# Direct-drive AC servo motor, 17 kW

## Who needs it and why
Builders of all-electric injection moulding machines want to turn a machine's screw with no belt or gearbox. They need a flange-mounted AC servo motor with a spline socket, an encoder and its own terminals.

## Ratings
- 17 kW at 2000 rpm: 81 N m rated, 200 N m peak, both directions
- 200 V class servo drive
- Duty S3 50 %, cycles up to 2 minutes, still air at 40 °C; continuous where the machine blows 3 m/s of air along the motor
- Rotor angle reported within 0.1°

## What it fits
- Pilot 200 h7, 5 mm high; four M12 screws on a 250 mm circle, tightened from behind
- Machine shaft with involute spline 40 x 14 x 2.5 (JIS D 2001). It slides, and may reach 200 mm behind the mounting face. Screw thrust stays in the machine
- Spline grease from a 4 mm tube, up to 10 bar; none may reach the windings
- Machine's terminal guard: four M6 threads, 210 x 175 mm apart, the first pair 70 mm behind the mounting face
- Earthing to IEC 60034-1

## Limits
- 400 mm long behind the mounting face, 270 mm wide, 320 mm high, leads included
- 70 kg, lifted from a single hook
- A hand leaning on the terminal area with 200 N leaves no damage
- A worn spline is replaced without opening the motor

## Making it
- 400 a year, middle-priced
- Made by an electric motor builder with its own machine shop and winding room
- One costly hard tool can be justified, not several
- Assembly is by hand, with a hoist

**Design reasoning**

**What fixes the size**

17 kW at 2000 rpm is 81 N m, and the peak is 200 N m. With no gearing, the air gap has to make all of it. Torque goes with gap radius squared times length. I take a stator bore of 120 mm and a stack of 140 mm, so the shear in the gap is T / (2πr²L): 26 kPa rated and 63 kPa at peak. That is reasonable for a magnet rotor without forced cooling. A slimmer 100 mm bore would need 140 x 1.44 = 202 mm of stack. The motor would grow from 362 to 424 mm behind the face, and the limit is 400.

The stator is 190.3 mm outside with 36 slots, and the rotor has eight poles. At 2000 rpm that is 133 Hz, which 0.5 mm electrical steel handles. I estimate 1.36 N m per ampere, so 60 A rated and about 150 A at peak.

**Getting the heat out**

I expect about 850 W of loss at full power, and about 7.6 W/K from the fins and flange into still air. Both are estimates. At 50 % duty the average is 425 W, so the frame settles at 40 + 425/7.6 = 96 °C. Running without pause would give 152 °C, which is too hot. A fan would cure that, but the brief asks for continuous running only where the machine itself blows air along the motor. So I stay with fins, and continuous duty depends on that air. Three thermostats, one per phase, open at 140 °C.

The housing is an aluminium extrusion, sawn to 210 mm. A sand-cast housing would need much thicker fins; the extrusion gives 2.4 mm fins at 10 mm pitch for a modest die. The price is a constant section, so the screw bosses run its full length. The corners stay empty, because the M12 mounting screws must be reached from behind. A 24 mm washer there clears the nearest fin by 5 mm.

The stator is shrunk in with 0.3 mm of grip. Heating the housing by 140 K opens the bore by 0.6 mm, so the stack drops in. At 96 °C the aluminium has outgrown the steel by 0.17 mm, and 0.13 mm of grip remains, or 0.08 mm with the bore at its H7 limit. Two dog-point screws in the stator's notches back it up.

**The ends and the bearings**

Flange and rear bracket are sand-cast grey iron. In an aluminium flange the 130 mm seat would outgrow the bearing by about 0.11 mm between cold and 96 °C, and the bearing would wander. Iron stays close to the bearing's steel, and simple patterns suit 400 a year.

The front bearing, a 6017, locates the rotor. Its 85 mm bore comes from what sits inside it: a 56 mm socket for the hub and M6 threads on a 70 mm circle. These leave 4.5 mm of metal under the journal. An 80 mm bearing would leave 2 mm. Load does not decide it: friction in the sliding spline pushes with about 0.1 x 200 / 0.0175 = 1.1 kN. The rear bearing, a 6209, floats against a wave spring, because the housing can outgrow the shaft by up to 0.2 mm.

**A spline that can be changed**

I could cut the spline straight into the shaft. But a broach needs an open end, and I want the shaft closed so that grease cannot run through to the encoder. A worn spline would also scrap the rotor. So the spline sits in a separate hub of case-hardened 16MnCr5, turned, broached and ground. Eight M6 screws of class 12.9, which the parts list must still name, at about 14 kN each, with friction 0.1 at 35 mm radius, hold 390 N m against the 200 N m peak. The flanks see about 11 MPa if all 14 teeth share the load.

The hub's outside is the running land of the 95 x 115 oil seal. Both edges taper to 90.5 mm, so the hub passes the lip in either direction. Two tapped holes jack it off from the front.

Behind it the shaft is hollow, 48 mm wide, down to 232 mm behind the mounting face. The machine's shaft may come to 200 mm. Grease enters through a port in the flange's side and a slanted passage into the recess ahead of the seal. Copper washers under the retainer screws and sealant on the hub's seat close the other ways in.

**The rotor**

Shaft, back-iron sleeve and balance rings are turned and go together as shrink fits. Thirty-two magnets are bonded on in four rows. With 36 slots and eight poles the cogging repeats every 5°, so each row is turned 1.25° from the last. Laser-cut aluminium spacers, stepped by the same angle, place each magnet. An aramid band 0.5 mm thick goes over them and leaves 1 mm of air.

**The encoder**

Many encoders with bearings of their own stop short of the 100 °C I expect at the rear. I use a magnet on a stainless tail shaft and a sensor 1.5 mm away from it, on a board with parts good for 125 °C. Base and board have unevenly spaced screws, so each fits one way only and the stored pole angle stays valid.

**Terminals, leads and lifting**

The leads and terminals stand 65 mm above the housing. On the side they would make the motor 303 mm wide with the grease elbow, so they go on top. A 3 mm laser-cut steel plate, 230 mm wide to take the guard's threads, sits on a milled lead block. Three 14 mm² leads rise through a rubber bush to an M6 terminal block, and two thermostat wires go to a smaller one. The encoder cable comes up through a notch at the rear. An earth screw sits behind the power terminals.

The plate is too thin to lift by. A steel boss screwed into the housing brings an M10 eyebolt seat up through a hole in it, 162 mm behind the face.

**Putting it together**

The stator goes into the hot housing, and the rear register is bored true to it once cold. The bracket follows. Rotor, both bearings, flange, hub and seal are built as one unit. The magnets pull the rotor hard toward the stator's teeth, so this unit is lowered upright on a mandrel screwed into the shaft's rear end and guided in the bracket's bore. The tail shaft then takes the mandrel's place, followed by encoder, cover, plate and leads.

**Check against the brief**

- Rated 81 N m at S3 50 %: to be tested, since it rests on my loss and cooling estimates. In still air without pause I expect only 55 N m. Continuous duty at 3 m/s: to be tested.
- Peak 200 N m, both directions: to be tested. I expect 200 V to hold it only to about 1775 rpm. Is that enough for the buyer's screw? If not, six turns a coil instead of seven would carry the peak to 1775 x 7/6 = 2070 rpm, but draw about 175 A from the drive. That leaves only 70 rpm in hand on an estimate, so this winding would have to be tested too. The magnets' margin is also thin: about 520 kA/m on their edges against 600 at 150 °C. If the peak weakens them, they must be of a grade with higher coercivity.
- Angle within 0.1°: to be tested after calibration. The spline adds about 0.16° of play at the screw, and up to 0.26° with the spread from hardening, which the encoder cannot see.
- Pilot, screw circle, spline and guard threads: met, with 200 h7 x 5 mm, four holes on 250 mm, 40 x 14 x 2.5, and M6 at 210 x 175 mm starting 70 mm back. Shaft room: met, 232 mm.
- Grease at 10 bar kept from the windings: missed as it stands. A plain lip seal holds well under 1 bar, so the grease must be free to escape, and the motor can't count on a way out through the machine. Before release the flange needs an open outlet from the recess to the outside, across from the port so that grease passes the spline's mouth on its way. It must keep the recess below the seal's limit at full grease flow, and also while the machine's shaft slides in and pushes grease out of the closed hollow; spent grease will drip from it, and the sealing and the spline's greasing are then to be tested. The model still lacks both this outlet and the earth symbol below.
- Earthing: missed as it stands. The earth screw and bare contact faces are there, but the plate still lacks the earth symbol; continuity to be tested. The symbol must be stamped into the plate beside the earth screw before release.
- Size: met, 362 mm behind the face, 245 mm wide and about 283 mm high, against 400, 270 and 320.
- Mass: met on estimate, about 63 kg summed over the pieces, to be weighed.
- Single hook: met, with the loose encoder cable pushed clear of the eyebolt. Tightening the boss to 50 N m pulls with about 50 / (0.2 x 0.016) = 15.6 kN, or 227 MPa in its thinnest ring, and 1250 N, twice the weight, adds at most 18 MPa. With twist that makes about 270 MPa against 345. The weight acts a little ahead of the hook, so the motor hangs slightly nose down.
- 200 N on the plate's corner: to be tested. If only the 78 mm strip over the lead block works, bending is 200 x 162 / 117 = 277 MPa against 355, and twist brings it to about 314. If the corner stays bent, the plate must be thicker.
- Spline change with the motor closed: met, with eight screws out the hub jacks off forward through the seal.
- Tooling: met, the lamination die is the one costly tool. Price: not costed; pieces and hours must be priced before release.
- Assembly by hand with a hoist: to be tried, once the mandrel and its bush are sized for the magnets' pull.

design.py (build123d, millimetres) builds the pieces and their assembly, and ends with product, the parts list, where each made piece names the folder of its shop programs. Part 1 of 3:

FILE: design.py
"""Direct-drive AC servo motor, 17 kW at 2000 rpm, with a splined hollow shaft and a terminal plate.

The shaft runs along +y from the mounting face. Round pieces are built about their own z axis,
which points to the rear of the motor, with their y axis up; angles are as seen from behind.
"""

from math import acos, asin, cos, degrees, pi, radians, sin, tan

from build123d import *


# Metric screws: pitch, clearance hole, counterbore
PITCH = {3: 0.5, 4: 0.7, 5: 0.8, 6: 1.0, 10: 1.5, 12: 1.75, 16: 1.5}
CLEAR = {3: 3.4, 4: 4.5, 5: 5.5, 6: 6.6, 10: 11.0}
CBORE = {5: 9.5, 6: 11.0, 10: 17.5}
TAP_RUN = 1.7  # pitches of drilled hole under a blind thread
LEAD_IN = 1.0
EDGE = 0.5

# Front flange: pilot 200 h7, four M12 on a 250 circle
FLANGE_W, FLANGE_T, CORNER_D = 220, 60, 280
AXIS_Z = FLANGE_W / 2
PILOT_D, PILOT_H = 200, 5
MOUNT_PCD, MOUNT_D = 250, 13.5
RECESS_D, RECESS_Y = 168, 10
TIE_PCD, TIE_ANGLE, TIE_SINK = 220, 32, 11
RETAINER_PCD, RETAINER_SCREWS, RETAINER_SINK = 143, 6, 6.5
SEAL_ID, SEAL_OD, SEAL_W, SEAL_Y = 95, 115, 13, 13
SEAL_GRIP = 0.3  # ISO 6194-1, rubber-covered
SEAL_SHOULDER_D, BEARING_SHOULDER_D, BEARING_RELIEF = 108, 121, 3
FLANGE_POCKET_Y = 56
FRONT_REGISTER_D, REAR_REGISTER_D = 190, 192  # the rear one is wider than the stator's seat, and is bored after shrinking
SPIGOT_ID, SPIGOT_H, SPIGOT_PLAY = 178, 14, 0.05  # an unbroken land of 7 centres each end piece before its O-ring enters
O_CORD, O_GROOVE_DEPTH, O_GROOVE_W, O_LAND = 2, 1.5, 3, 3  # an O-ring of 2 mm cord (ISO 3601) on each spigot
O_LEAD_IN_L, O_LEAD_IN_ANGLE = 2, 20
PORT_Y, PORT_D, PORT_PITCH, PORT_DRILL, PORT_THREAD, PORT_DEPTH = 13, 9.73, 0.907, 8.8, 9, 11  # Rc 1/8 (ISO 7-1)
PASSAGE_D, PASSAGE_ANGLE, PASSAGE_Y = 4.5, 15, 14.5  # slants from the port into the recess, which is open to the machine's screw

# Bearings: bore, outside, width
FRONT_BEARING, FRONT_BEARING_Y = (85, 130, 22), 32  # 6017, locating
REAR_BEARING, REAR_BEARING_Y = (45, 85, 19), 276  # 6209, floating
FRONT_GRIP, REAR_GRIP, FLOAT_PLAY = 0.01, 0.008, 0.02  # the middle of k5 on each journal, and a sliding rear seat
WAVE_ID, WAVE_OD, WAVE_T, WAVE_ROOM, WAVE_SQUEEZE, WAVES = 72, 84, 0.76, 4, 0.3, 4
CLIP_GROOVE_D, CLIP_GROOVE_W, CLIP_T = 42.5, 1.85, 1.75  # DIN 471 45 x 1.75
RETAINER_OD, RETAINER_ID, RETAINER_T, RETAINER_NOSE, RETAINER_RELIEF = 158, 94, 8, 2.6, 1
SEALING_WASHER = (5.2, 9, 1)  # DIN 7603, so that no grease passes the retainer screws

# Housing
HOUSING_L, TUBE_D, FIN_REACH = 210, 210, 108
FIN_T, FIN_PITCH, FIN_LAST = 2.4, 10, 70
BAND_W, SIDE_FINS = 20, 6
DECK_W, DECK_FINS = 62, 4  # the underside repeats the top
BOSS_REACH = 103
RAW_BORE_D, REGISTER_L, TIE_THREAD = 187, SPIGOT_H + 1, 24
LOCK_Y, LOCK_L, DOG_D, DOG_L = 168, 12, 4, 3  # ISO 4028 M6: the dog has 1 mm of room to each side in the stator's notch
KEY_Y = 246  # the tip of a screw at the mouth of the seat runs in the top notch and clocks the stator as it goes in
LEAD_Y, LEAD_HOLE_D = 92, 32
BLOCK_SCREW_PITCH, BLOCK_THREAD = 42, 11.9
LIFT_Y, LIFT_BOSS_D, LIFT_PROUD = 162, 30, 0.5
LIFT_STUD_D, LIFT_STUD_L, LIFT_RELIEF_D, LIFT_RELIEF_W, LIFT_AF, LIFT_FLAT_L = 16, 12, 13.7, 2.65, 27, 12
EYE_D, EYE_THREAD = 10, 19  # for a lifting eyebolt DIN 580 M10, rated 230 kg
BRACKET_Y = FLANGE_T + HOUSING_L

# Stator: 36 slots, two-layer lap winding
STATOR_OD, STATOR_ID, STATOR_GRIP = 190, 120, 0.3  # the least grip still carries 1500 N m with the housing at 125 C
SHEET_T, SHEETS, STACK_Y = 0.5, 280, 112
STACK_L = SHEET_T * SHEETS
SLOTS, TOOTH_W, SLOT_MOUTH, TIP_R, SLOT_TOP_R, SLOT_FOOT_R, SLOT_CORNER = 36, 5.4, 2.5, 61, 62.2, 83.5, 1
NOTCH_W, NOTCH_DEPTH, NOTCHES = 6.2, 2, 4  # for the stacking keys, the key screw and the lock screws
LINER_T, WEDGE_T, CUFF_T, SEPARATOR_T, PHASE_PAPER_T = 0.4, 1, 1, 0.6, 0.25
COIL_SPAN, COIL_STRAIGHT, COIL_SLANT, COIL_NOSE = 4, 4, 20, 6
PHASE_RING_R, PHASE_RING_W, BARRIER_T, COIL_TAIL = (65, 71.5, 78), 5, 1, 2
STAR_ANGLE, STAR_ARC, STAR_T = 208, 24, 2  # the star point bridges three neighbouring coils, one of each phase
THERMOSTAT, THERMOSTAT_ANGLES = (4, 7, 15), (240, 270, 300)  # three slots apart, so one on a coil of each phase

# Rotor: 8 poles in four skewed rows
SHAFT_PROUD = 0.2  # the hub seats on the shaft, just clear of the bearing
SHAFT_Y = FRONT_BEARING_Y - SHAFT_PROUD
COLLAR_D, CORE_SEAT_D, CORE_GRIP, REAR_STEP_D, SHAFT_END_Y = 92, 80, 0.06, 54, 301
HOLLOW_D, HOLLOW_L, SOCKET_D, SOCKET_L, HUB_THREAD = 48, 200, 56, 45, 14
RELIEF_W, RELIEF_DEPTH = 2, 0.3  # run-out for the grinding wheel
SLEEVE_OD, RING_OD, RING_T = 107, 117, 8
POLES, MAGNET_ROWS, MAGNET_T, MAGNET_ARC, SKEW, GLUE = 8, 4, 5, 38, 1.25, 0.05
MAGNET_L = 34.6  # leaves 0.4 between the rows
SPACER_T, SPACER_PLAY, SPACER_END, PIN_D, PIN_L, PIN_GRIP, PIN_HOLE_L = 2.5, 0.1, 0.5, 2.5, 8, 0.06, 6.5  # spring pins ISO 8752
BANDING_T, BANDING_LAP = 0.5, 6  # it laps onto both balance rings and keeps them in place when hot
TAIL_D, TAIL_GRIP, TAIL_L, TAIL_BORE_L = 16, 0.03, 16, 18
MANDREL_D, MANDREL_THREAD = 12, 18  # under the tail shaft, for the mandrel that guides the rotor into the stator
TAIL_COLLAR_D, TAIL_COLLAR_T, TAIL_NOSE_D = 22, 3, 14
TARGET_D, TARGET_T, TARGET_GAP, SENSOR_H = 10, 2.5, 1.5, 1.2  # the encoder's magnet, and its gap to the sensor that faces it

# Spline hub: involute spline 40 x 14 x 2.5 (JIS D 2001)
HUB_T, HUB_STEP, HUB_NOSE_D, HUB_NOSE_L = 21, 1.2, 90.5, 4  # both edges taper as ISO 6194-1 asks, so that the hub passes the seal's lip either way
HUB_Y = SHAFT_Y - HUB_T
HUB_PCD, HUB_SCREWS, HUB_ANGLE, HUB_SINK = 70, 8, 11.5, 7.5
JACK_ANGLE, JACK_SPOT_D, JACK_SPOT = HUB_ANGLE + 112.5, 7, 2
MOUTH_D, MOUTH_FLARE_D, MOUTH_FLARE_L, MOUTH_L = 42, 47, 4, 24
SPLINE_TEETH, SPLINE_MODULE, SPLINE_SHIFT, SPLINE_ANGLE, SPLINE_MAJOR, SPLINE_MINOR = 14, 2.5, 0.8, 20, 40, 35
HUB_L, HUB_PLAY, SPLINE_LEAD_IN, SPLINE_ROOT = 64, 0.02, 2, 0.6
SPLINE_PLAY = 0.05  # on the space's width, +-0.03 as hardened: 30.22 to 30.38 between flatted 5 mm pins, and within 0.05 of the spigot's axis
HUB_RELIEF_D, HUB_RELIEF_W, HUB_SINK_R = 52.5, 3, 0.5  # relief and counterbores are round-bottomed, for the quench

# Rear bracket
RIM_T, ARM_W, ARM_CORNER, ARM_ROOT, SEAT_RING_D, SEAT_RING_H = 12, 145, 8, 16, 232, 2
DRAFT, CAST_R = 1.5, 3
DOME_D, DOME_H, DOME_FLOOR = 194, 26, 18
BOSS_D, BOSS_H, BOSS_BORE_D = 132, 40, 70
NAVE_D, NAVE_Z, TIE_SPOT = 104, 4, 1.5
ENCODER_THREAD = 7.5
ENCODER_Y = BRACKET_Y + BOSS_H

# Encoder
BASE_D, BASE_T, BASE_PCD, BASE_SPIGOT_H, BASE_BORE_D = 96, 6, 84, 4, 50
BASE_ANGLES = (30, 150, 255)  # uneven, so that the base goes on one way only and the stored pole angle holds
BASE_WEB_T, BASE_GAP_D = 3, TAIL_NOSE_D + 1  # a gap seal round the tail shaft keeps the bearing's grease from the board
BASE_RIM_D, BASE_RIM_H, BASE_PLAY = 72, 2, 0.05
BOARD_D, BOARD_T, BOARD_PLAY, BOARD_PCD, BOARD_HOLE_D = 66, 1.2, 0.2, 58, 3.2
BOARD_ANGLES = (90, 200, 340)  # uneven, so that the board goes on one way only
BOARD_Y = ENCODER_Y + BASE_T
SOCKET_AT, SOCKET_SIZE, PLUG_TOP, PLUG_GRIP = (0, -17), (18, 5.5, 5.6), 9, 0.06  # Harwin Datamate L-Tek, 14 ways
COVER_OD, COVER_ID, COVER_L, COVER_END_T = 108, 88, 52, 4
COVER_MOUTH_D, COVER_MOUTH_L, COVER_SEAT_D, COVER_SEAT_L = 96.4, 12, 101.2, 1.55  # room for the base, and for an O-ring 96 x 2 round it
COVER_FLANGE_D, COVER_FLANGE_T, COVER_PCD, COVER_SCREWS, COVER_ANGLE = 128, 6, 118, 4, 45
GLAND_Z, GLAND_SEAT, GLAND_SPOT_D = 36, 52, 25

# Lead block and terminal plate
DECK_Z = AXIS_Z + FIN_REACH
BLOCK_W, BLOCK_L, BLOCK_T, BLOCK_CORNER = 78, 62, 15, 2
BLOCK_HOLE_D, BUSH_SEAT_D, BUSH_SEAT_L = 28, 40, 13
BUSH_GRIP, BUSH_T = 0.3, 15  # pressed into the lead block, which squeezes it onto the deck and round the leads
BUSH_Z = DECK_Z - (BUSH_T - BUSH_SEAT_L) / 2
PLATE_W, PLATE_L, PLATE_T, PLATE_Y, PLATE_CORNER = 230, 260, 3, 40, 5
PLATE_Z = DECK_Z + BLOCK_T
TOP_Z = PLATE_Z + PLATE_T
PLATE_HOLE_D, NOTCH_SPAN, NOTCH_END_Y = 32, 36, 255
GUARD_HOLES = [(x, y) for x in (-105, 105) for y in (70, 245)]  # M6
CLIP_HOLES = [(x, 48) for x in (-75, 75)]  # M5
EARTH_HOLE = (55, 146)  # M6, beside the power terminals (IEC 60034-1)
BLOCK_SCREWS = [(i * BLOCK_SCREW_PITCH / 2, LEAD_Y + j * BLOCK_SCREW_PITCH / 2) for i in (-1, 1) for j in (-1, 1)]
WASHER_M6, WASHER_M4 = (6.4, 12, 1.6), (4.3, 9, 0.8)  # ISO 7089
LOCK_WASHER = (6.1, 11.8, 1.6)  # DIN 127 B, as tightened

# Fittings on the plate
TERMINAL_AT, TERMINAL_W, TERMINAL_L, TERMINAL_FOOT, TERMINAL_SCREW_PITCH = (59.5, 99), 47, 68, 14, 59
TERMINAL_BODY_L, TERMINAL_H, POLE_PITCH, POLE_W = 45, 34, 14.5, 12.5
BAR_Z, BAR_T, BAR_L, BAR_W, BAR_HOLE_X, POLE_SCREW_D = 13.5, 5, 35, 12, 11, 6
TIE_SCREW_PITCH, TIE_SCREW_Z, TIE_SCREW_SINK, TIE_SCREW_L = 32, 8.5, 3, 10  # the screws that hold the block's end plates
LID_T, LID_LIP, LID_CATCH, LID_CATCH_Z = 1, 6, 0.4, 3.5
POLE_YS = (-POLE_PITCH, 0, POLE_PITCH)
TERMINAL_HOLES = [(TERMINAL_AT[0], TERMINAL_AT[1] + side * TERMINAL_SCREW_PITCH / 2) for side in (-1, 1)]
LUG_T, LUG_W, LUG_NECK, BARREL_D, BARREL_L, SLEEVE_D, SLEEVE_L, SLEEVE_GRIP = 1.5, 12, 12, 9, 10.5, 11.5, 17, 0.08  # JIS C 2805 R14-6
SENSOR_BLOCK_AT, SENSOR_BLOCK, EAR, EAR_FLOOR = (-59.5, 84.5), (35, 27, 13), 10, 3
SENSOR_POLE_XS, SENSOR_POLE_Z = (10.5, 14.5), 6  # the thermostat's wires enter on the right, the machine's on the left
EAR_Y = (SENSOR_BLOCK[1] + EAR) / 2
SENSOR_BLOCK_HOLES = [(SENSOR_BLOCK_AT[0], SENSOR_BLOCK_AT[1] + side * EAR_Y) for side in (-1, 1)]
TIE_MOUNT_AT, TIE_MOUNT_W = (-46, 247), 19
HOOD_L, HOOD_W, HOOD_T, HOOD_R, HOOD_NECK = 34, 32, 17, 2, 6
HOOD_AT, LATCH_T, LATCH_W, LATCH_TANG, LATCH_Y = (93, 187), 0.6, 11, 6, -14.5
ELBOW_REACH, ELBOW_BODY, ELBOW_DROP, ELBOW_BORE, NUT_AF, NUT_H = 13.5, 9, 11, 3.5, 12, 10

# Leads
LEAD_D, WIRE_D, CABLE_D = 6.5, 2, 6.5
WRAP_OD, WRAP_T, WRAP_PITCH, WRAP_GAP = 10.5, 1, 8.5, 0.8
MARKER_T, MARKER_L, MARKER_BACK = 0.6, 7, 32
LEAD_EXITS = [(5.8 * cos(radians(a)), 5.8 * sin(radians(a))) for a in (210, 330, 90)]
WIRE_EXITS = [(8.5, 6), (-8.5, 6)]
LEAD_RUN_R, LEAD_BEND_R, WIRE_RUN_R, WIRE_RUN_Y = 87, 21, 85, 106  # leads and wires are laced round the front end winding


def polar(r, angle):
    return r * cos(radians(angle)), r * sin(radians(angle))


def circle_of(pcd, count, start=0):
    return [polar(pcd / 2, start + k * 360 / count) for k in range(count)]


MOUNT_HOLES = circle_of(MOUNT_PCD, 4, 45)
TIE_HOLES = circle_of(TIE_PCD, 4, TIE_ANGLE)
RETAINER_HOLES = circle_of(RETAINER_PCD, RETAINER_SCREWS)
HUB_HOLES = circle_of(HUB_PCD, HUB_SCREWS, HUB_ANGLE)
JACK_HOLES = circle_of(HUB_PCD, 2, JACK_ANGLE)
BASE_HOLES = [polar(BASE_PCD / 2, a) for a in BASE_ANGLES]
COVER_HOLES = circle_of(COVER_PCD, COVER_SCREWS, COVER_ANGLE)
BOARD_HOLES = [polar(BOARD_PCD / 2, a) for a in BOARD_ANGLES]


def half_section(points):
    """A sketch to revolve about z, from (radius, z) corners."""
    with BuildSketch(Plane.XZ) as section:
        Polygon(*points, align=None)
    return section.sketch


def turned(outside, inside=None):
    """The half section between two profiles that run from front to rear; solid if there is no inner one."""
    return half_section([*outside, *reversed(inside or [(0, outside[0][1]), (0, outside[-1][1])])])


def ring_profiles(inner_d, outer_d, length, edge, start=0):
    """Outside and inside of a ring with its four edges chamfered."""
    end = start + length
    return [[(r + way * edge, start), (r, start + edge), (r, end - edge), (r + way * edge, end)] for r, way in ((outer_d / 2, -1), (inner_d / 2, 1))]


def on_face(z, way, points):
    """Places for holes at (x, y) on a face at z that looks along way (+1 or -1)."""
    return [Location((x, y, z), (0 if way > 0 else 180, 0, 0)) for x, y in points]


def drill_depth(d, thread):
    return thread + TAP_RUN * PITCH[d]


def tapped_hole(d, thread):
    """A blind thread at its major diameter, with the tap drill's run beneath it."""
    CounterBoreHole((d - PITCH[d]) / 2, d / 2, thread, drill_depth(d, thread))


def ribbon(rails):
    """A solid strip whose four long edges run through four rows of points."""
    edges = [Edge.make_spline(row, parameters=list(range(len(row)))) for row in rails]
    sides = [Face.make_surface_from_curves(a, b) for a, b in zip(edges, edges[1:] + edges[:1])]
    ends = [Face.make_surface_from_curves(Edge.make_line(rails[0][k], rails[1][k]), Edge.make_line(rails[3][k], rails[2][k])) for k in (0, -1)]
    return Solid(Shell(sides + ends)).fix()


# ---------------------------------------------------------------- frame


FRONT_SPIGOT_R, REAR_SPIGOT_R = (FRONT_REGISTER_D - SPIGOT_PLAY) / 2, (REAR_REGISTER_D - SPIGOT_PLAY) / 2
FRONT_GROOVE_D, REAR_GROOVE_D = FRONT_REGISTER_D - 2 * O_GROOVE_DEPTH, REAR_REGISTER_D - 2 * O_GROOVE_DEPTH
FLANGE_END = FLANGE_T + SPIGOT_H
FLANGE_PILOT = [(PILOT_D / 2 - LEAD_IN, -PILOT_H), (PILOT_D / 2, -PILOT_H + LEAD_IN), (PILOT_D / 2, 0)]
FLANGE_SPIGOT = [(FRONT_SPIGOT_R, FLANGE_T), (FRONT_SPIGOT_R, FLANGE_END - LEAD_IN), (FRONT_SPIGOT_R - LEAD_IN, FLANGE_END)]
FLANGE_RECESS = [  # recess and seal seat
    (RECESS_D / 2 + EDGE, -PILOT_H), (RECESS_D / 2, -PILOT_H + EDGE), (RECESS_D / 2, RECESS_Y), (SEAL_OD / 2 + EDGE, RECESS_Y),
    (SEAL_OD / 2, RECESS_Y + LEAD_IN), (SEAL_OD / 2, SEAL_Y + SEAL_W), (SEAL_SHOULDER_D / 2, SEAL_Y + SEAL_W)]
FLANGE_SEAT = [  # bearing seat and the pocket for its retainer
    (SEAL_SHOULDER_D / 2, FRONT_BEARING_Y - BEARING_RELIEF), (BEARING_SHOULDER_D / 2, FRONT_BEARING_Y - BEARING_RELIEF),
    (BEARING_SHOULDER_D / 2, FRONT_BEARING_Y), (FRONT_BEARING[1] / 2, FRONT_BEARING_Y), (FRONT_BEARING[1] / 2, FLANGE_POCKET_Y - LEAD_IN),
    (FRONT_BEARING[1] / 2 + LEAD_IN, FLANGE_POCKET_Y), (SPIGOT_ID / 2, FLANGE_POCKET_Y), (SPIGOT_ID / 2, FLANGE_END - LEAD_IN),
    (SPIGOT_ID / 2 + LEAD_IN, FLANGE_END)]
PASSAGE_L = (FLANGE_W - RECESS_D) / 2 / cos(radians(PASSAGE_ANGLE)) + 1


def o_ring_groove(floor_d, z):
    floor, rim = floor_d / 2, floor_d / 2 + O_GROOVE_DEPTH
    return turned([(rim, z), (rim, z + O_GROOVE_W)], [(floor, z), (floor, z + O_GROOVE_W)])


def flange_outline(stock=0):
    with BuildSketch() as outline:
        Rectangle(FLANGE_W + 2 * stock, FLANGE_W + 2 * stock)
        Circle(CORNER_D / 2 + stock, mode=Mode.INTERSECT)
    return outline.sketch


def make_front_flange():
    with BuildPart() as flange:
        extrude(flange_outline(), FLANGE_T)
        revolve(turned(FLANGE_PILOT), Axis.Z)
        revolve(turned(FLANGE_SPIGOT), Axis.Z)
        revolve(o_ring_groove(FRONT_GROOVE_D, FLANGE_T + O_LAND), Axis.Z, mode=Mode.SUBTRACT)
        revolve(turned(FLANGE_RECESS + FLANGE_SEAT), Axis.Z, mode=Mode.SUBTRACT)
        with Locations(*MOUNT_HOLES):
            Hole(MOUNT_D / 2)
        with Locations(*on_face(0, -1, TIE_HOLES)):
            CounterBoreHole(CLEAR[10] / 2, CBORE[10] / 2, TIE_SINK)
        with Locations(*on_face(RECESS_Y, -1, RETAINER_HOLES)):
            CounterBoreHole(CLEAR[5] / 2, CBORE[5] / 2, RETAINER_SINK)
        with Locations(Location((FLANGE_W / 2, 0, PORT_Y), (0, 90, 0))):
            CounterBoreHole(PORT_DRILL / 2, PORT_D / 2, PORT_THREAD, PORT_DEPTH)
        with Locations(Location((FLANGE_W / 2, 0, PASSAGE_Y), (0, 90 - PASSAGE_ANGLE, 0))):
            Hole(PASSAGE_D / 2, PASSAGE_L)
    return flange.part


REGISTER_FLARE = O_LEAD_IN_L * tan(radians(O_LEAD_IN_ANGLE))
SEAT_END = HOUSING_L - REGISTER_L - 2 * LEAD_IN
FRONT_REGISTER = [(FRONT_REGISTER_D / 2 + REGISTER_FLARE, 0), (FRONT_REGISTER_D / 2, O_LEAD_IN_L), (FRONT_REGISTER_D / 2, REGISTER_L)]
STATOR_SEAT = [(STATOR_OD / 2, STACK_Y - FLANGE_T), (STATOR_OD / 2, SEAT_END)]
REAR_REGISTER = [(REAR_REGISTER_D / 2, HOUSING_L - REGISTER_L), (REAR_REGISTER_D / 2, HOUSING_L - O_LEAD_IN_L), (REAR_REGISTER_D / 2 + REGISTER_FLARE, HOUSING_L)]
DECK_WALL = FIN_REACH - STATOR_OD / 2


def on_deck(x, y):
    """The place of a hole in the top deck, y behind the mounting face."""
    return Location((x, FIN_REACH, y - FLANGE_T), (-90, 0, 0))


def housing_section():
    """The extruded section: a tube, two finned sides, two finned decks and four screw bosses."""
    fin_l = FIN_REACH - STATOR_ID / 2
    with BuildSketch() as section:
        Circle(TUBE_D / 2)
        Rectangle(2 * FIN_REACH, BAND_W)
        Rectangle(DECK_W, 2 * FIN_REACH)
        for side, fins in ((0, SIDE_FINS), (90, DECK_FINS), (180, SIDE_FINS), (270, DECK_FINS)):
            with Locations(Rot(0, 0, side)):
                with Locations(*[(FIN_REACH - fin_l / 2, way * (FIN_LAST - k * FIN_PITCH)) for k in range(fins) for way in (-1, 1)]):
                    SlotOverall(fin_l, FIN_T)
                with Locations((BOSS_REACH / 2, FIN_LAST - FIN_PITCH)):
                    Rectangle(BOSS_REACH, 2 * FIN_PITCH)
        Circle(RAW_BORE_D / 2, mode=Mode.SUBTRACT)
    return section.sketch


def make_housing():
    with BuildPart() as housing:
        extrude(housing_section(), HOUSING_L)
        revolve(turned(FRONT_REGISTER), Axis.Z, mode=Mode.SUBTRACT)
        revolve(turned(STATOR_SEAT + REAR_REGISTER), Axis.Z, mode=Mode.SUBTRACT)
        with Locations(*on_face(0, -1, TIE_HOLES), *on_face(HOUSING_L, 1, TIE_HOLES)):
            tapped_hole(10, TIE_THREAD)
        with Locations(*[on_deck(x, y) for x, y in BLOCK_SCREWS]):
            tapped_hole(6, BLOCK_THREAD)
        for y, d in ((LEAD_Y, LEAD_HOLE_D), (LIFT_Y, LIFT_STUD_D), (KEY_Y, 6)):
            with Locations(on_deck(0, y)):
                Hole(d / 2, FIN_REACH / 2)
        with Locations(on_deck(0, LEAD_Y)):
            CounterSinkHole(LEAD_HOLE_D / 2, LEAD_HOLE_D / 2 + EDGE, DECK_WALL / 2, 90)
        with Locations(Location((0, 0, LOCK_Y - FLANGE_T), (0, 90, 0))):
            Hole(6 / 2)
    return housing.part


LIFT_BOSS_H = TOP_Z + LIFT_PROUD - DECK_Z
LIFT_OUTSIDE = [(LIFT_STUD_D / 2 - LEAD_IN, -LIFT_STUD_L), (LIFT_STUD_D / 2, -LIFT_STUD_L + LEAD_IN), (LIFT_STUD_D / 2, 0), (LIFT_BOSS_D / 2, 0),
                (LIFT_BOSS_D / 2, LIFT_BOSS_H - EDGE), (LIFT_BOSS_D / 2 - EDGE, LIFT_BOSS_H)]


def make_lifting_boss():
    """Screwed into the deck, it brings the eyebolt's seat up through the terminal plate, which carries none of the load."""
    with BuildPart() as boss:
        revolve(turned(LIFT_OUTSIDE), Axis.Z)
        with BuildSketch(Plane.XZ):
            with Locations((LIFT_RELIEF_D / 2, -LIFT_RELIEF_W)):
                Rectangle(2, LIFT_RELIEF_W, align=Align.MIN)
        revolve(axis=Axis.Z, mode=Mode.SUBTRACT)
        with BuildSketch():
            Circle(LIFT_BOSS_D)
            Rectangle(2 * LIFT_BOSS_D, LIFT_AF, mode=Mode.SUBTRACT)
        extrude(amount=LIFT_FLAT_L, mode=Mode.SUBTRACT)
        with Locations((0, 0, LIFT_BOSS_H)):
            tapped_hole(EYE_D, EYE_THREAD)
    return boss.part


def bracket_outline():
    with BuildSketch() as outline:
        Rectangle(FLANGE_W, ARM_W)
        Rectangle(ARM_W, FLANGE_W)
        fillet(outline.vertices().filter_by(lambda v: max(abs(v.X), abs(v.Y)) > ARM_W / 2 + 1), ARM_CORNER)
        fillet(outline.vertices().filter_by(lambda v: max(abs(v.X), abs(v.Y)) < ARM_W / 2 + 1), ARM_ROOT)
    return outline.sketch


def bracket_dome(stock=0):
    """Half section of the dome and the encoder boss, as cast."""
    slope = tan(radians(DRAFT))
    dome_r, boss_r, top = DOME_D / 2, BOSS_D / 2, BOSS_H + stock
    with BuildSketch(Plane.XZ) as section:
        Polygon((0, RIM_T - 1), (dome_r + 5, RIM_T - 1), (dome_r + 5, RIM_T), (dome_r, RIM_T), (dome_r - (DOME_H - RIM_T) * slope, DOME_H),
                (boss_r, DOME_H), (boss_r - (top - DOME_H) * slope, top), (0, top), align=None)
        fillet(section.vertices().filter_by(lambda v: boss_r - 1 < v.X < dome_r + 1 and v.Y < BOSS_H - 1), CAST_R)
    return section.sketch


def bracket_room(stock=0):
    """Half section of the room for the rear end winding, as cast."""
    slope, mouth = tan(radians(2 * DRAFT)), -SPIGOT_H - stock
    outer, inner = SPIGOT_ID / 2, NAVE_D / 2
    with BuildSketch(Plane.XZ) as section:
        Polygon((0, mouth), (outer + stock * slope, mouth), (outer - (DOME_FLOOR + SPIGOT_H) * slope, DOME_FLOOR),
                (inner + (DOME_FLOOR - NAVE_Z) * slope, DOME_FLOOR), (inner - stock * slope, NAVE_Z - stock), (0, NAVE_Z - stock), align=None)
        fillet(section.vertices().group_by(Axis.Y)[-1], CAST_R)
    return section.sketch


REAR_SEAT_D = REAR_BEARING[1] + FLOAT_PLAY
REAR_SEAT_END = REAR_BEARING_Y + REAR_BEARING[2] + WAVE_ROOM - BRACKET_Y
BRACKET_SPIGOT = [(REAR_SPIGOT_R - LEAD_IN, -SPIGOT_H), (REAR_SPIGOT_R, -SPIGOT_H + LEAD_IN), (REAR_SPIGOT_R, 0)]
BRACKET_BORE = [(REAR_SEAT_D / 2 + LEAD_IN, NAVE_Z), (REAR_SEAT_D / 2, NAVE_Z + LEAD_IN), (REAR_SEAT_D / 2, REAR_SEAT_END),
                (BOSS_BORE_D / 2, REAR_SEAT_END), (BOSS_BORE_D / 2, BOSS_H - EDGE), (BOSS_BORE_D / 2 + EDGE, BOSS_H)]


def make_rear_bracket():
    with BuildPart() as bracket:
        extrude(bracket_outline(), RIM_T, taper=DRAFT)
        with BuildSketch():
            Circle(CORNER_D / 2)
            Circle(SEAT_RING_D / 2, mode=Mode.SUBTRACT)
        extrude(amount=SEAT_RING_H, mode=Mode.SUBTRACT)
        revolve(bracket_dome(), Axis.Z)
        revolve(turned(BRACKET_SPIGOT), Axis.Z)
        revolve(o_ring_groove(REAR_GROOVE_D, -O_LAND - O_GROOVE_W), Axis.Z, mode=Mode.SUBTRACT)
        revolve(bracket_room(), Axis.Z, mode=Mode.SUBTRACT)
        revolve(turned(BRACKET_BORE), Axis.Z, mode=Mode.SUBTRACT)
        with Locations(*on_face(RIM_T, 1, TIE_HOLES)):
            CounterBoreHole(CLEAR[10] / 2, CBORE[10] / 2, TIE_SPOT)
        with Locations(*on_face(BOSS_H, 1, BASE_HOLES + COVER_HOLES)):
            tapped_hole(4, ENCODER_THREAD)
    return bracket.part


RETAINER_NOSE_D = FRONT_BEARING[1] - 0.1
RETAINER_L = RETAINER_NOSE + RETAINER_T
RETAINER_OUTSIDE = [(RETAINER_NOSE_D / 2 - EDGE, 0), (RETAINER_NOSE_D / 2, EDGE), (RETAINER_NOSE_D / 2, RETAINER_NOSE), (RETAINER_OD / 2 - EDGE, RETAINER_NOSE),
                    (RETAINER_OD / 2, RETAINER_NOSE + EDGE), (RETAINER_OD / 2, RETAINER_L - EDGE), (RETAINER_OD / 2 - EDGE, RETAINER_L)]
RETAINER_INSIDE = [(BEARING_SHOULDER_D / 2, 0), (BEARING_SHOULDER_D / 2, RETAINER_RELIEF), (RETAINER_ID / 2, RETAINER_RELIEF),
                   (RETAINER_ID / 2, RETAINER_L - EDGE), (RETAINER_ID / 2 + EDGE, RETAINER_L)]


def make_bearing_retainer():
    """Its nose enters the bearing seat and clamps the outer ring."""
    with BuildPart() as retainer:
        revolve(turned(RETAINER_OUTSIDE, RETAINER_INSIDE), Axis.Z)
        with Locations(*RETAINER_HOLES):
            Hole(5 / 2)
    return retainer.part


# ---------------------------------------------------------------- stator


def slot_band(r0, r1, inset=0):
    """Corners of the part of a slot between two radii; its flanks are those of parallel teeth."""
    half = lambda r: r * tan(pi / SLOTS) - TOOTH_W / 2 / cos(pi / SLOTS) - inset
    return [(r0, -half(r0)), (r1, -half(r1)), (r1, half(r1)), (r0, half(r0))]


def slot_outline():
    """One slot along +x, open to the bore."""
    mouth = [(TIP_R, SLOT_MOUTH / 2), (STATOR_ID / 2 - 1, SLOT_MOUTH / 2)]
    return [*slot_band(SLOT_TOP_R, SLOT_FOOT_R), *mouth, *[(x, -y) for x, y in reversed(mouth)]]


def slot_sketch(corners):
    with BuildSketch() as slot:
        Polygon(*corners, align=None)
        fillet(slot.vertices().group_by(Axis.X)[-1], SLOT_CORNER)
    return slot.sketch


def make_stator_lamination():
    slot = slot_sketch(slot_outline())
    with BuildPart() as lamination:
        with BuildSketch():
            Circle((STATOR_OD + STATOR_GRIP) / 2)
            Circle(STATOR_ID / 2, mode=Mode.SUBTRACT)
            with PolarLocations(0, SLOTS):
                add(slot, mode=Mode.SUBTRACT)
            with PolarLocations(STATOR_OD / 2, NOTCHES):
                Rectangle(2 * NOTCH_DEPTH, NOTCH_W, mode=Mode.SUBTRACT)
        extrude(amount=SHEET_T)
    return lamination.part


COIL_IN_R, COIL_OUT_R = SLOT_TOP_R + WEDGE_T, SLOT_FOOT_R - LINER_T
COIL_END = COIL_STRAIGHT + COIL_SLANT + COIL_NOSE
COIL_MIDDLE_R, COIL_ARC = (COIL_IN_R + COIL_OUT_R) / 2, COIL_SPAN * 360 / SLOTS
LAYERS = ((COIL_IN_R, COIL_MIDDLE_R - SEPARATOR_T / 2), (COIL_MIDDLE_R + SEPARATOR_T / 2, COIL_OUT_R))
# Each coil's tail reaches the ring of its phase, which is the 60 degree belt that its electrical angle falls in
COIL_TAILS = [Rot(0, 0, k * 360 / SLOTS + COIL_ARC / 2) * Pos(PHASE_RING_R[k * 180 * POLES // SLOTS % 180 // 60], 0) for k in range(SLOTS)]


def phase_paper(face, way):
    """Half section of the paper between the two layers of an end winding, which draw inward half way along their slant."""
    root, knee, tip = (face + way * z for z in (CUFF_T / 2, COIL_STRAIGHT, COIL_STRAIGHT + COIL_SLANT))
    inner, outer, waist = COIL_MIDDLE_R - PHASE_PAPER_T / 2, COIL_MIDDLE_R + PHASE_PAPER_T / 2, cos(radians(COIL_ARC / 4))
    with BuildSketch(Plane.XZ) as paper:
        with BuildLine():
            for r in (inner, outer):
                ThreePointArc((r, knee), (r * waist, (knee + tip) / 2), (r, tip))
            Polyline((inner, knee), (inner, root), (outer, root), (outer, knee))
            Line((inner, tip), (outer, tip))
        make_face()
    return paper.sketch


def make_slot_insulation():
    # 36 liners, separators and wedges, with a cuff and the phase paper on each end of the stack, as one body
    liner = slot_sketch(slot_band(SLOT_TOP_R, SLOT_FOOT_R))
    with BuildPart() as insulation:
        with BuildSketch():
            with PolarLocations(0, SLOTS):
                add(liner)
        extrude(amount=STACK_L)
        with BuildSketch(Plane.XY.offset(-CUFF_T), Plane.XY.offset(STACK_L)):
            Circle(SLOT_FOOT_R + 3)
            Circle(TIP_R, mode=Mode.SUBTRACT)
        extrude(amount=CUFF_T)
        with BuildSketch(Plane.XY.offset(-CUFF_T)):
            with PolarLocations(0, SLOTS):
                for r0, r1 in LAYERS:
                    Polygon(*slot_band(r0, r1, LINER_T), align=None)
        extrude(amount=STACK_L + 2 * CUFF_T, mode=Mode.SUBTRACT)
        revolve(phase_paper(0, -1), Axis.Z)
        revolve(phase_paper(STACK_L, 1), Axis.Z)
    return insulation.part


def make_coil():
    """Seven turns: down the inner layer of one slot, back along the outer layer four slots on."""
    slant = COIL_STRAIGHT + COIL_SLANT
    with BuildPart() as coil:
        for (r0, r1), slot in zip(LAYERS, (0, COIL_ARC)):
            for z, angle in ((-slant, COIL_ARC / 2), (-COIL_STRAIGHT, slot), (STACK_L + COIL_STRAIGHT, slot), (STACK_L + slant, COIL_ARC / 2)):
                with BuildSketch(Plane.XY.offset(z).rotated((0, 0, angle))):
                    Polygon(*slot_band(r0, r1, LINER_T), align=None)
            loft(ruled=True)
        with BuildSketch(*[Plane.XY.offset(z).rotated((0, 0, COIL_ARC / 2)) for z in (-COIL_END, STACK_L + slant)]):
            Polygon(*slot_band(COIL_IN_R, COIL_OUT_R, LINER_T), align=None)
        extrude(amount=COIL_NOSE)
    return coil.part


def make_stator_winding():
    # 36 coils, the star point and the jumpers of each phase, drawn as a ring, are one body
    coil = make_coil()
    with BuildPart() as winding:
        with BuildSketch(Plane.XZ):
            with Locations(*[(r, -COIL_END - BARRIER_T - PHASE_RING_W / 2) for r in PHASE_RING_R]):
                RectangleRounded(PHASE_RING_W, PHASE_RING_W, 1)
        revolve(axis=Axis.Z)
        with BuildSketch(Plane.XY.offset(-COIL_END - 2 * BARRIER_T)):
            with Locations(*COIL_TAILS):
                Rectangle(COIL_TAIL, COIL_TAIL)
        extrude(amount=3 * BARRIER_T)
        with BuildSketch(Plane.XZ.rotated((0, 0, STAR_ANGLE))):
            with Locations((COIL_OUT_R - EDGE, -COIL_END + LEAD_IN)):
                Rectangle(STAR_T + EDGE, COIL_NOSE - 2 * LEAD_IN, align=Align.MIN)
        revolve(axis=Axis.Z, revolution_arc=STAR_ARC)
        with PolarLocations(0, SLOTS):
            add(coil)
    return winding.part


def make_connection_insulation():
    """It lies on the coils' noses and parts the three phase rings from them and from each other."""
    # the barrier and the sleeves on jumpers and joints as one body
    with BuildPart() as barrier:
        with BuildSketch():
            Circle(PHASE_RING_R[-1] + PHASE_RING_W / 2)
            Circle(PHASE_RING_R[0] - PHASE_RING_W / 2, mode=Mode.SUBTRACT)
            with Locations(*COIL_TAILS):
                Rectangle(COIL_TAIL + EDGE, COIL_TAIL + EDGE, mode=Mode.SUBTRACT)
        extrude(amount=-BARRIER_T)
        with BuildSketch(Plane.XZ):
            with Locations(*[((a + b) / 2, -BARRIER_T - PHASE_RING_W / 2) for a, b in zip(PHASE_RING_R, PHASE_RING_R[1:])]):
                Rectangle(BARRIER_T, PHASE_RING_W)
        revolve(axis=Axis.Z)
    return barrier.part


def make_thermostat():
    with BuildPart() as thermostat:
        Box(*THERMOSTAT, align=(Align.MIN, Align.CENTER, Align.MIN))
        fillet(thermostat.edges().filter_by(Axis.Z).group_by(Axis.X)[-1], 1.5)
    return thermostat.part


# ---------------------------------------------------------------- rotor

# Shoulders of the shaft, from its front face
JOURNAL_END = FRONT_BEARING[2] + SHAFT_PROUD
COLLAR_END = STACK_Y - RING_T - SHAFT_Y
CORE_END = COLLAR_END + STACK_L + 2 * RING_T + 2 * LEAD_IN
REAR_SHOULDER = REAR_BEARING_Y - SHAFT_Y
CLIP_Z = REAR_SHOULDER + REAR_BEARING[2]
SHAFT_L = SHAFT_END_Y - SHAFT_Y
FRONT_JOURNAL_D, REAR_JOURNAL_D, CORE_D = FRONT_BEARING[0] + FRONT_GRIP, REAR_BEARING[0] + REAR_GRIP, CORE_SEAT_D + CORE_GRIP
SHAFT_OUTSIDE = [
    (FRONT_JOURNAL_D / 2 - LEAD_IN, 0), (FRONT_JOURNAL_D / 2, LEAD_IN), (FRONT_JOURNAL_D / 2, JOURNAL_END), (COLLAR_D / 2, JOURNAL_END), (COLLAR_D / 2, COLLAR_END),
    (CORE_D / 2, COLLAR_END), (CORE_D / 2, CORE_END - 2 * LEAD_IN), (CORE_D / 2 - LEAD_IN, CORE_END), (REAR_STEP_D / 2, CORE_END), (REAR_STEP_D / 2, REAR_SHOULDER),
    (REAR_JOURNAL_D / 2, REAR_SHOULDER), (REAR_JOURNAL_D / 2, SHAFT_L - LEAD_IN), (REAR_JOURNAL_D / 2 - LEAD_IN, SHAFT_L)]
SHAFT_SOCKET = [(SOCKET_D / 2 + LEAD_IN, 0), (SOCKET_D / 2, LEAD_IN), (SOCKET_D / 2, SOCKET_L)]
SHAFT_TAIL_BORE = [(TAIL_D / 2, SHAFT_L - TAIL_BORE_L), (TAIL_D / 2, SHAFT_L - EDGE), (TAIL_D / 2 + EDGE, SHAFT_L)]
SHAFT_GROOVES = [  # floor diameter, start, width
    (FRONT_BEARING[0] - 2 * RELIEF_DEPTH, JOURNAL_END - RELIEF_W, RELIEF_W),
    (CORE_SEAT_D - 2 * RELIEF_DEPTH, COLLAR_END, RELIEF_W),
    (REAR_BEARING[0] - 2 * RELIEF_DEPTH, REAR_SHOULDER, RELIEF_W),
    (CLIP_GROOVE_D, CLIP_Z, CLIP_GROOVE_W),
]


def make_rotor_shaft():
    with BuildPart() as shaft:
        revolve(turned(SHAFT_OUTSIDE), Axis.Z)
        Hole(HOLLOW_D / 2, HOLLOW_L)
        revolve(turned(SHAFT_SOCKET), Axis.Z, mode=Mode.SUBTRACT)
        revolve(turned(SHAFT_TAIL_BORE), Axis.Z, mode=Mode.SUBTRACT)
        with BuildSketch(Plane.XZ):
            for d, z, width in SHAFT_GROOVES:
                with Locations((d / 2, z)):
                    Rectangle(2, width, align=Align.MIN)
        revolve(axis=Axis.Z, mode=Mode.SUBTRACT)
        with Locations(*on_face(0, -1, HUB_HOLES)):
            tapped_hole(6, HUB_THREAD)
        with Locations((0, 0, SHAFT_L - TAIL_BORE_L)):
            tapped_hole(MANDREL_D, MANDREL_THREAD)
    return shaft.part


SLEEVE_PROFILES = ring_profiles(CORE_SEAT_D, SLEEVE_OD, STACK_L, EDGE)
RING_PROFILES = ring_profiles(CORE_SEAT_D, RING_OD, RING_T, EDGE)
ROW_L = STACK_L / MAGNET_ROWS
MAGNET_R = SLEEVE_OD / 2 + MAGNET_T
ROW_SKEWS = [(row - (MAGNET_ROWS - 1) / 2) * SKEW for row in range(MAGNET_ROWS)]
# A spacer lies on the sleeve between each two poles; its x runs round the rotor and its y along it
SPACER_PLACES = [Rot(0, 0, (pole + 0.5) * 360 / POLES) * Plane.YZ.offset(SLEEVE_OD / 2).location for pole in range(POLES)]
SPACER_PINS = [(SLEEVE_OD / 2 * tan(radians(ROW_SKEWS[row])), (row + 0.5) * ROW_L) for row in (0, MAGNET_ROWS - 1)]
PIN_PLACES = [place * Pos(x, y) for place in SPACER_PLACES for x, y in SPACER_PINS]


def make_rotor_sleeve():
    with BuildPart() as sleeve:
        revolve(turned(*SLEEVE_PROFILES), Axis.Z)
        with Locations(*PIN_PLACES):
            Hole(PIN_D / 2, PIN_HOLE_L)
    return sleeve.part


def spacer_outline():
    """One step a row: between two spacers each magnet has its own place, with its share of the skew."""
    half_gap = (360 / POLES - MAGNET_ARC) / 2
    ends = [SPACER_END, *(row * ROW_L for row in range(1, MAGNET_ROWS)), STACK_L - SPACER_END]
    flank = lambda side: [(SLEEVE_OD / 2 * tan(radians(skew + side * half_gap)) - side * SPACER_PLAY, y) for row, skew in enumerate(ROW_SKEWS) for y in ends[row:row + 2]]
    with BuildSketch() as outline:
        Polygon(*flank(1), *reversed(flank(-1)), align=None)
    return outline.sketch


def make_magnet_spacer():
    with BuildPart() as spacer:
        extrude(spacer_outline(), SPACER_T)
        with Locations(*SPACER_PINS):
            Hole(PIN_D / 2)
    return spacer.part


def make_spacer_pin():
    # without its slit
    with BuildPart() as pin:
        revolve(turned(*ring_profiles(PIN_D - 1.2, PIN_D + PIN_GRIP, PIN_L, 0.25, SPACER_T - PIN_L)), Axis.Z)
    return pin.part


def make_balance_ring():
    with BuildPart() as ring:
        revolve(turned(*RING_PROFILES), Axis.Z)
    return ring.part


def make_magnet():
    with BuildPart() as magnet:
        with BuildSketch(Plane.XZ.rotated((0, 0, -MAGNET_ARC / 2))):
            with Locations((SLEEVE_OD / 2 + GLUE, (ROW_L - MAGNET_L) / 2)):
                Rectangle(MAGNET_T - GLUE, MAGNET_L, align=Align.MIN)
        revolve(axis=Axis.Z, revolution_arc=MAGNET_ARC)
    return magnet.part


def make_rotor_banding():
    with BuildPart() as banding:
        with BuildSketch(Plane.XY.offset(-BANDING_LAP)):
            Circle(MAGNET_R + BANDING_T)
            Circle(MAGNET_R + GLUE / 2, mode=Mode.SUBTRACT)
        extrude(amount=STACK_L + 2 * BANDING_LAP)
    return banding.part


def spline_outline(play=SPLINE_PLAY, minor=SPLINE_MINOR / 2):
    """The splined hole: involute flanks between the minor and the major diameter."""
    alpha = radians(SPLINE_ANGLE)
    pitch_r = SPLINE_MODULE * SPLINE_TEETH / 2
    base_r = pitch_r * cos(alpha)
    involute = lambda a: tan(a) - a
    space = SPLINE_MODULE * (pi / 2 + 2 * SPLINE_SHIFT * tan(alpha)) + play
    half = lambda r: degrees(space / 2 / pitch_r + involute(alpha) - involute(acos(base_r / r)))
    major = SPLINE_MAJOR / 2
    radii = (minor, (minor + major) / 2, major)
    with BuildSketch() as gap:
        with BuildLine():
            for side in (-1, 1):
                ThreePointArc(*[polar(r, side * half(r)) for r in radii])
            ThreePointArc(polar(major, -half(major)), (major, 0), polar(major, half(major)))
            Polyline(polar(minor, -half(minor)), (minor - 2, 0), polar(minor, half(minor)))
        make_face()
        fillet(gap.vertices().group_by(Axis.X)[-1], SPLINE_ROOT)
    with BuildSketch() as hole:
        Circle(minor)
        with PolarLocations(0, SPLINE_TEETH):
            add(gap.sketch)
    return hole.sketch


HUB_SPIGOT_D = SOCKET_D - HUB_PLAY
HUB_OUTSIDE = [(HUB_NOSE_D / 2, 0), (SEAL_ID / 2, HUB_NOSE_L), (SEAL_ID / 2, HUB_T - HUB_NOSE_L), (HUB_NOSE_D / 2, HUB_T),
               (HUB_SPIGOT_D / 2, HUB_T), (HUB_SPIGOT_D / 2, HUB_L - LEAD_IN), (HUB_SPIGOT_D / 2 - LEAD_IN, HUB_L)]
HUB_INSIDE = [(HUB_PCD / 2, 0), (HUB_PCD / 2, HUB_STEP), (MOUTH_FLARE_D / 2, HUB_STEP), (MOUTH_D / 2, HUB_STEP + MOUTH_FLARE_L), (MOUTH_D / 2, MOUTH_L),
              (SPLINE_MINOR / 2, MOUTH_L + SPLINE_LEAD_IN), (SPLINE_MINOR / 2, HUB_L)]

def make_spline_hub():
    with BuildPart() as hub:
        revolve(turned(HUB_OUTSIDE, HUB_INSIDE), Axis.Z)
        with BuildSketch(Plane.XZ):
            with Locations((HUB_RELIEF_D / 2 + HUB_RELIEF_W, HUB_T + HUB_RELIEF_W / 2)):
                SlotOverall(2 * HUB_RELIEF_W, HUB_RELIEF_W)
        revolve(axis=Axis.Z, mode=Mode.SUBTRACT)
        extrude(spline_outline(), HUB_L, mode=Mode.SUBTRACT)
        with Locations(*on_face(0, -1, HUB_HOLES)):
            CounterBoreHole(CLEAR[6] / 2, CBORE[6] / 2, HUB_SINK)
        floors = hub.edges().filter_by(GeomType.CIRCLE).filter_by_position(Axis.Z, HUB_SINK - EDGE, HUB_SINK + EDGE)
        fillet(floors.filter_by(lambda e: e.radius > CBORE[6] / 2 - EDGE), HUB_SINK_R)
        with Locations(*on_face(0, -1, JACK_HOLES)):
            CounterBoreHole(6 / 2, JACK_SPOT_D / 2, JACK_SPOT)
    return hub.part


TARGET_Y = BOARD_Y - SENSOR_H - TARGET_GAP
TAIL_NOSE_L = TARGET_Y - SHAFT_END_Y
TAIL_SHANK_R, TARGET_POCKET_R = (TAIL_D + TAIL_GRIP) / 2, (TARGET_D + GLUE) / 2
TAIL_OUTSIDE = [(TAIL_SHANK_R - EDGE, -TAIL_L), (TAIL_SHANK_R, -TAIL_L + LEAD_IN), (TAIL_SHANK_R, 0), (TAIL_COLLAR_D / 2, 0), (TAIL_COLLAR_D / 2, TAIL_COLLAR_T - EDGE),
                (TAIL_COLLAR_D / 2 - EDGE, TAIL_COLLAR_T), (TAIL_NOSE_D / 2, TAIL_COLLAR_T), (TAIL_NOSE_D / 2, TAIL_NOSE_L - EDGE), (TAIL_NOSE_D / 2 - EDGE, TAIL_NOSE_L)]
TAIL_POCKET = [(TARGET_POCKET_R, TAIL_NOSE_L - TARGET_T), (TARGET_POCKET_R, TAIL_NOSE_L - EDGE), (TARGET_POCKET_R + EDGE, TAIL_NOSE_L)]


def make_tail_shaft():
    """Non-magnetic, so that the rotor's field keeps away from the encoder's magnet."""
    with BuildPart() as tail:
        revolve(turned(TAIL_OUTSIDE), Axis.Z)
        revolve(turned(TAIL_POCKET), Axis.Z, mode=Mode.SUBTRACT)
    return tail.part


def make_encoder_magnet():
    with BuildPart() as magnet:
        Cylinder(TARGET_D / 2, TARGET_T, align=(Align.CENTER, Align.CENTER, Align.MIN))
        chamfer(magnet.edges().filter_by(GeomType.CIRCLE), 0.3)
    return magnet.part


# ---------------------------------------------------------------- bearings and seals


def ring_depth(bearing):
    return 0.27 * (bearing[1] - bearing[0]) / 2


def ball_track(bearing, play=0):
    bore, outside, width = bearing
    with BuildSketch(Plane.XZ) as track:
        with Locations(((bore + outside) / 4, width / 2)):
            Circle(0.15 * (outside - bore) + play)
    return track.sketch


def make_inner_ring(bearing):
    bore, _, width = bearing
    with BuildPart() as ring:
        revolve(turned(*ring_profiles(bore, bore + 2 * ring_depth(bearing), width, LEAD_IN)), Axis.Z)
        revolve(ball_track(bearing, 0.03), Axis.Z, mode=Mode.SUBTRACT)
    return ring.part


def make_outer_ring(bearing):
    # ring, balls, cage and both shields as one body
    bore, outside, width = bearing
    with BuildPart() as ring:
        revolve(turned(*ring_profiles(outside - 2 * ring_depth(bearing), outside, width, LEAD_IN)), Axis.Z)
        revolve(ball_track(bearing), Axis.Z)
        for z in (1.2, width - 2):
            revolve(turned(*ring_profiles(bore + 2 * ring_depth(bearing) + 0.5, outside - ring_depth(bearing), 0.8, 0.2, z)), Axis.Z)
    return ring.part


def make_oil_seal():
    """The lip opens to the front, toward the machine's grease, and is drawn 0.2 into the hub."""
    # its steel case and garter spring are one body with the rubber
    outer, shaft = (SEAL_OD + SEAL_GRIP) / 2, SEAL_ID / 2
    with BuildPart() as seal:
        revolve(half_section([
            (outer - 0.5, 0), (outer, 1), (outer, SEAL_W - 0.8), (outer - 0.8, SEAL_W), (shaft + 1, SEAL_W), (shaft + 1, 7), (shaft - 0.2, 3.2), (shaft + 1, 0.6),
            (shaft + 3.2, 0.6), (shaft + 3.8, 1.6), (shaft + 3.8, 4.5), (shaft + 2.6, 6), (shaft + 2.6, SEAL_W - 2.5), (outer - 1.8, SEAL_W - 2.5), (outer - 1.8, 0)]), Axis.Z)
    return seal.part


def make_o_ring(bore):
    with BuildPart() as ring:
        Torus((bore + O_CORD) / 2, O_CORD / 2)
    return ring.part


def make_wave_spring():
    """A gap-type wave spring, drawn a little into bearing and bracket."""
    swing = (WAVE_ROOM + WAVE_SQUEEZE - WAVE_T) / 2
    angles = [2 + k * 356 / 64 for k in range(65)]
    corners = ((WAVE_ID, -1), (WAVE_OD, -1), (WAVE_OD, 1), (WAVE_ID, 1))
    with BuildPart() as spring:
        add(ribbon([[Vector(*polar(d / 2, a), WAVE_ROOM / 2 + side * WAVE_T / 2 + swing * sin(radians(WAVES * a))) for a in angles] for d, side in corners]))
    return spring.part


def make_circlip():
    with BuildPart() as clip:
        with BuildSketch():
            with Locations((0, -1)):
                Circle(CLIP_GROOVE_D / 2 + 3.7)
            with Locations((0, CLIP_GROOVE_D / 2 + 2.5)):
                RectangleRounded(16, 8, 2.5)
            Circle(CLIP_GROOVE_D / 2, mode=Mode.SUBTRACT)
            with Locations((0, CLIP_GROOVE_D / 2)):
                Rectangle(3, 20, mode=Mode.SUBTRACT)
            with Locations((-4.5, CLIP_GROOVE_D / 2 + 3.3), (4.5, CLIP_GROOVE_D / 2 + 3.3)):
                Circle(1.25, mode=Mode.SUBTRACT)
        extrude(amount=CLIP_T)
    return clip.part


# ---------------------------------------------------------------- encoder

BASE_SPIGOT_D = BOSS_BORE_D - BASE_PLAY
BOARD_SEAT_D = BOARD_D + BOARD_PLAY
BASE_TOP = BASE_T + BASE_RIM_H
BASE_OUTSIDE = [(BASE_SPIGOT_D / 2 - EDGE, -BASE_SPIGOT_H), (BASE_SPIGOT_D / 2, -BASE_SPIGOT_H + EDGE), (BASE_SPIGOT_D / 2, 0), (BASE_D / 2, 0),
                (BASE_D / 2, BASE_T - EDGE), (BASE_D / 2 - EDGE, BASE_T), (BASE_RIM_D / 2, BASE_T), (BASE_RIM_D / 2, BASE_TOP)]
BASE_INSIDE = [(BASE_GAP_D / 2, -BASE_SPIGOT_H), (BASE_GAP_D / 2, BASE_WEB_T - BASE_SPIGOT_H), (BASE_BORE_D / 2, BASE_WEB_T - BASE_SPIGOT_H), (BASE_BORE_D / 2, BASE_T),
               (BOARD_SEAT_D / 2, BASE_T), (BOARD_SEAT_D / 2, BASE_TOP - EDGE), (BOARD_SEAT_D / 2 + EDGE, BASE_TOP)]


def make_encoder_base():
    with BuildPart() as base:
        revolve(turned(BASE_OUTSIDE, BASE_INSIDE), Axis.Z)
        with Locations(*BASE_HOLES):
            Hole(CLEAR[4] / 2)
        with Locations(*BOARD_HOLES):
            Hole(3 / 2)
    return base.part


def make_encoder_board():
    with BuildPart() as board:
        with BuildSketch():
            Circle(BOARD_D / 2)
            with Locations(*BOARD_HOLES):
                Circle(BOARD_HOLE_D / 2, mode=Mode.SUBTRACT)
        extrude(amount=BOARD_T)
    return board.part


def make_encoder_socket():
    length, width, height = SOCKET_SIZE
    with BuildPart() as socket:
        Box(length, width, height, align=(Align.CENTER, Align.CENTER, Align.MIN))
        with BuildSketch(Plane.XY.offset(2)):
            Rectangle(length - 1, width - 1)
            with Locations((0, width / 2)):
                Rectangle(4, 2)
        extrude(amount=height, mode=Mode.SUBTRACT)
    return socket.part


def make_encoder_plug():
    """Its rib enters the socket's slot, so that it goes in one way only."""
    length, width, height = SOCKET_SIZE
    with BuildPart() as plug:
        with BuildSketch(Plane.XY.offset(2)):
            Rectangle(length - 1 + PLUG_GRIP, width - 1 + PLUG_GRIP)
            with Locations((0, width / 2 - 0.5)):
                Rectangle(3.8, 1)
        extrude(amount=height - 2)
        with BuildSketch(Plane.XY.offset(height)):
            Rectangle(length, width)
        extrude(amount=PLUG_TOP - height)
    return plug.part


COVER_OUTSIDE = [(COVER_FLANGE_D / 2 - EDGE, 0), (COVER_FLANGE_D / 2, EDGE), (COVER_FLANGE_D / 2, COVER_FLANGE_T), (COVER_OD / 2, COVER_FLANGE_T),
                 (COVER_OD / 2, COVER_L - 2 * LEAD_IN), (COVER_OD / 2 - 2 * LEAD_IN, COVER_L)]
COVER_INSIDE = [(COVER_SEAT_D / 2, 0), (COVER_SEAT_D / 2, COVER_SEAT_L), (COVER_MOUTH_D / 2, COVER_SEAT_L), (COVER_MOUTH_D / 2, COVER_MOUTH_L),
                (COVER_ID / 2, COVER_MOUTH_L), (COVER_ID / 2, COVER_L - COVER_END_T)]


def make_encoder_cover():
    with BuildPart() as cover:
        revolve(turned(COVER_OUTSIDE), Axis.Z)
        revolve(turned(COVER_INSIDE), Axis.Z, mode=Mode.SUBTRACT)
        with Locations(*COVER_HOLES):
            Hole(CLEAR[4] / 2)
        with Locations(Location((0, COVER_OD / 2, GLAND_Z), (-90, 0, 0))):
            CounterBoreHole(16 / 2, GLAND_SPOT_D / 2, COVER_OD / 2 - GLAND_SEAT, COVER_OD / 4)
    return cover.part


GLAND_H = 25


def make_cable_gland():
    with BuildPart() as gland:
        revolve(half_section([(4.5, -8), (8, -8), (8, 0), (7.6, 0), (7.6, 5.5), (10.6, 5.5), (10.6, 19), (10, 21), (7.6, GLAND_H), (CABLE_D / 2, GLAND_H), (CABLE_D / 2, 12), (4.5, 12)]), Axis.Z)
        with BuildSketch():
            RegularPolygon(19 / 2, 6, major_radius=False)
            Circle(4.5, mode=Mode.SUBTRACT)
        extrude(amount=3.5)
    return gland.part


# ---------------------------------------------------------------- terminals


def make_lead_block():
    with BuildPart() as block:
        with BuildSketch():
            RectangleRounded(BLOCK_W, BLOCK_L, BLOCK_CORNER)
        extrude(amount=BLOCK_T)
        with Locations(*on_face(0, -1, [(0, 0)])):
            CounterBoreHole(BLOCK_HOLE_D / 2, BUSH_SEAT_D / 2, BUSH_SEAT_L)
        faces = block.edges().group_by(Axis.Z)
        chamfer((faces[0] + faces[-1]).filter_by(GeomType.CIRCLE).filter_by(lambda e: e.radius > BLOCK_CORNER + 1), EDGE)
        with GridLocations(BLOCK_SCREW_PITCH, BLOCK_SCREW_PITCH, 2, 2):
            Hole(CLEAR[6] / 2)
    return block.part


def make_lead_bush():
    """Its holes are drawn as the leads have widened them."""
    with BuildPart() as bush:
        with BuildSketch():
            Circle((BUSH_SEAT_D + BUSH_GRIP) / 2)
            with Locations(*LEAD_EXITS):
                Circle(LEAD_D / 2, mode=Mode.SUBTRACT)
            with Locations(*WIRE_EXITS):
                Circle(WIRE_D / 2, mode=Mode.SUBTRACT)
        extrude(amount=BUSH_T)
    return bush.part


PLATE_THREADS = {6: [*GUARD_HOLES, EARTH_HOLE], 5: CLIP_HOLES, 3: SENSOR_BLOCK_HOLES}


def plate_outline():
    """The plate's edge with the notch for the encoder cable; y counts from the mounting face."""
    rear = PLATE_Y + PLATE_L
    with BuildSketch() as outline:
        with Locations((0, PLATE_Y + PLATE_L / 2)):
            Rectangle(PLATE_W, PLATE_L)
        with Locations((0, rear)):
            SlotOverall(2 * (rear - NOTCH_END_Y), NOTCH_SPAN, rotation=90, mode=Mode.SUBTRACT)
        rows = outline.vertices().group_by(Axis.Y)
        fillet(rows[0] + rows[-1], PLATE_CORNER)
    return outline.sketch
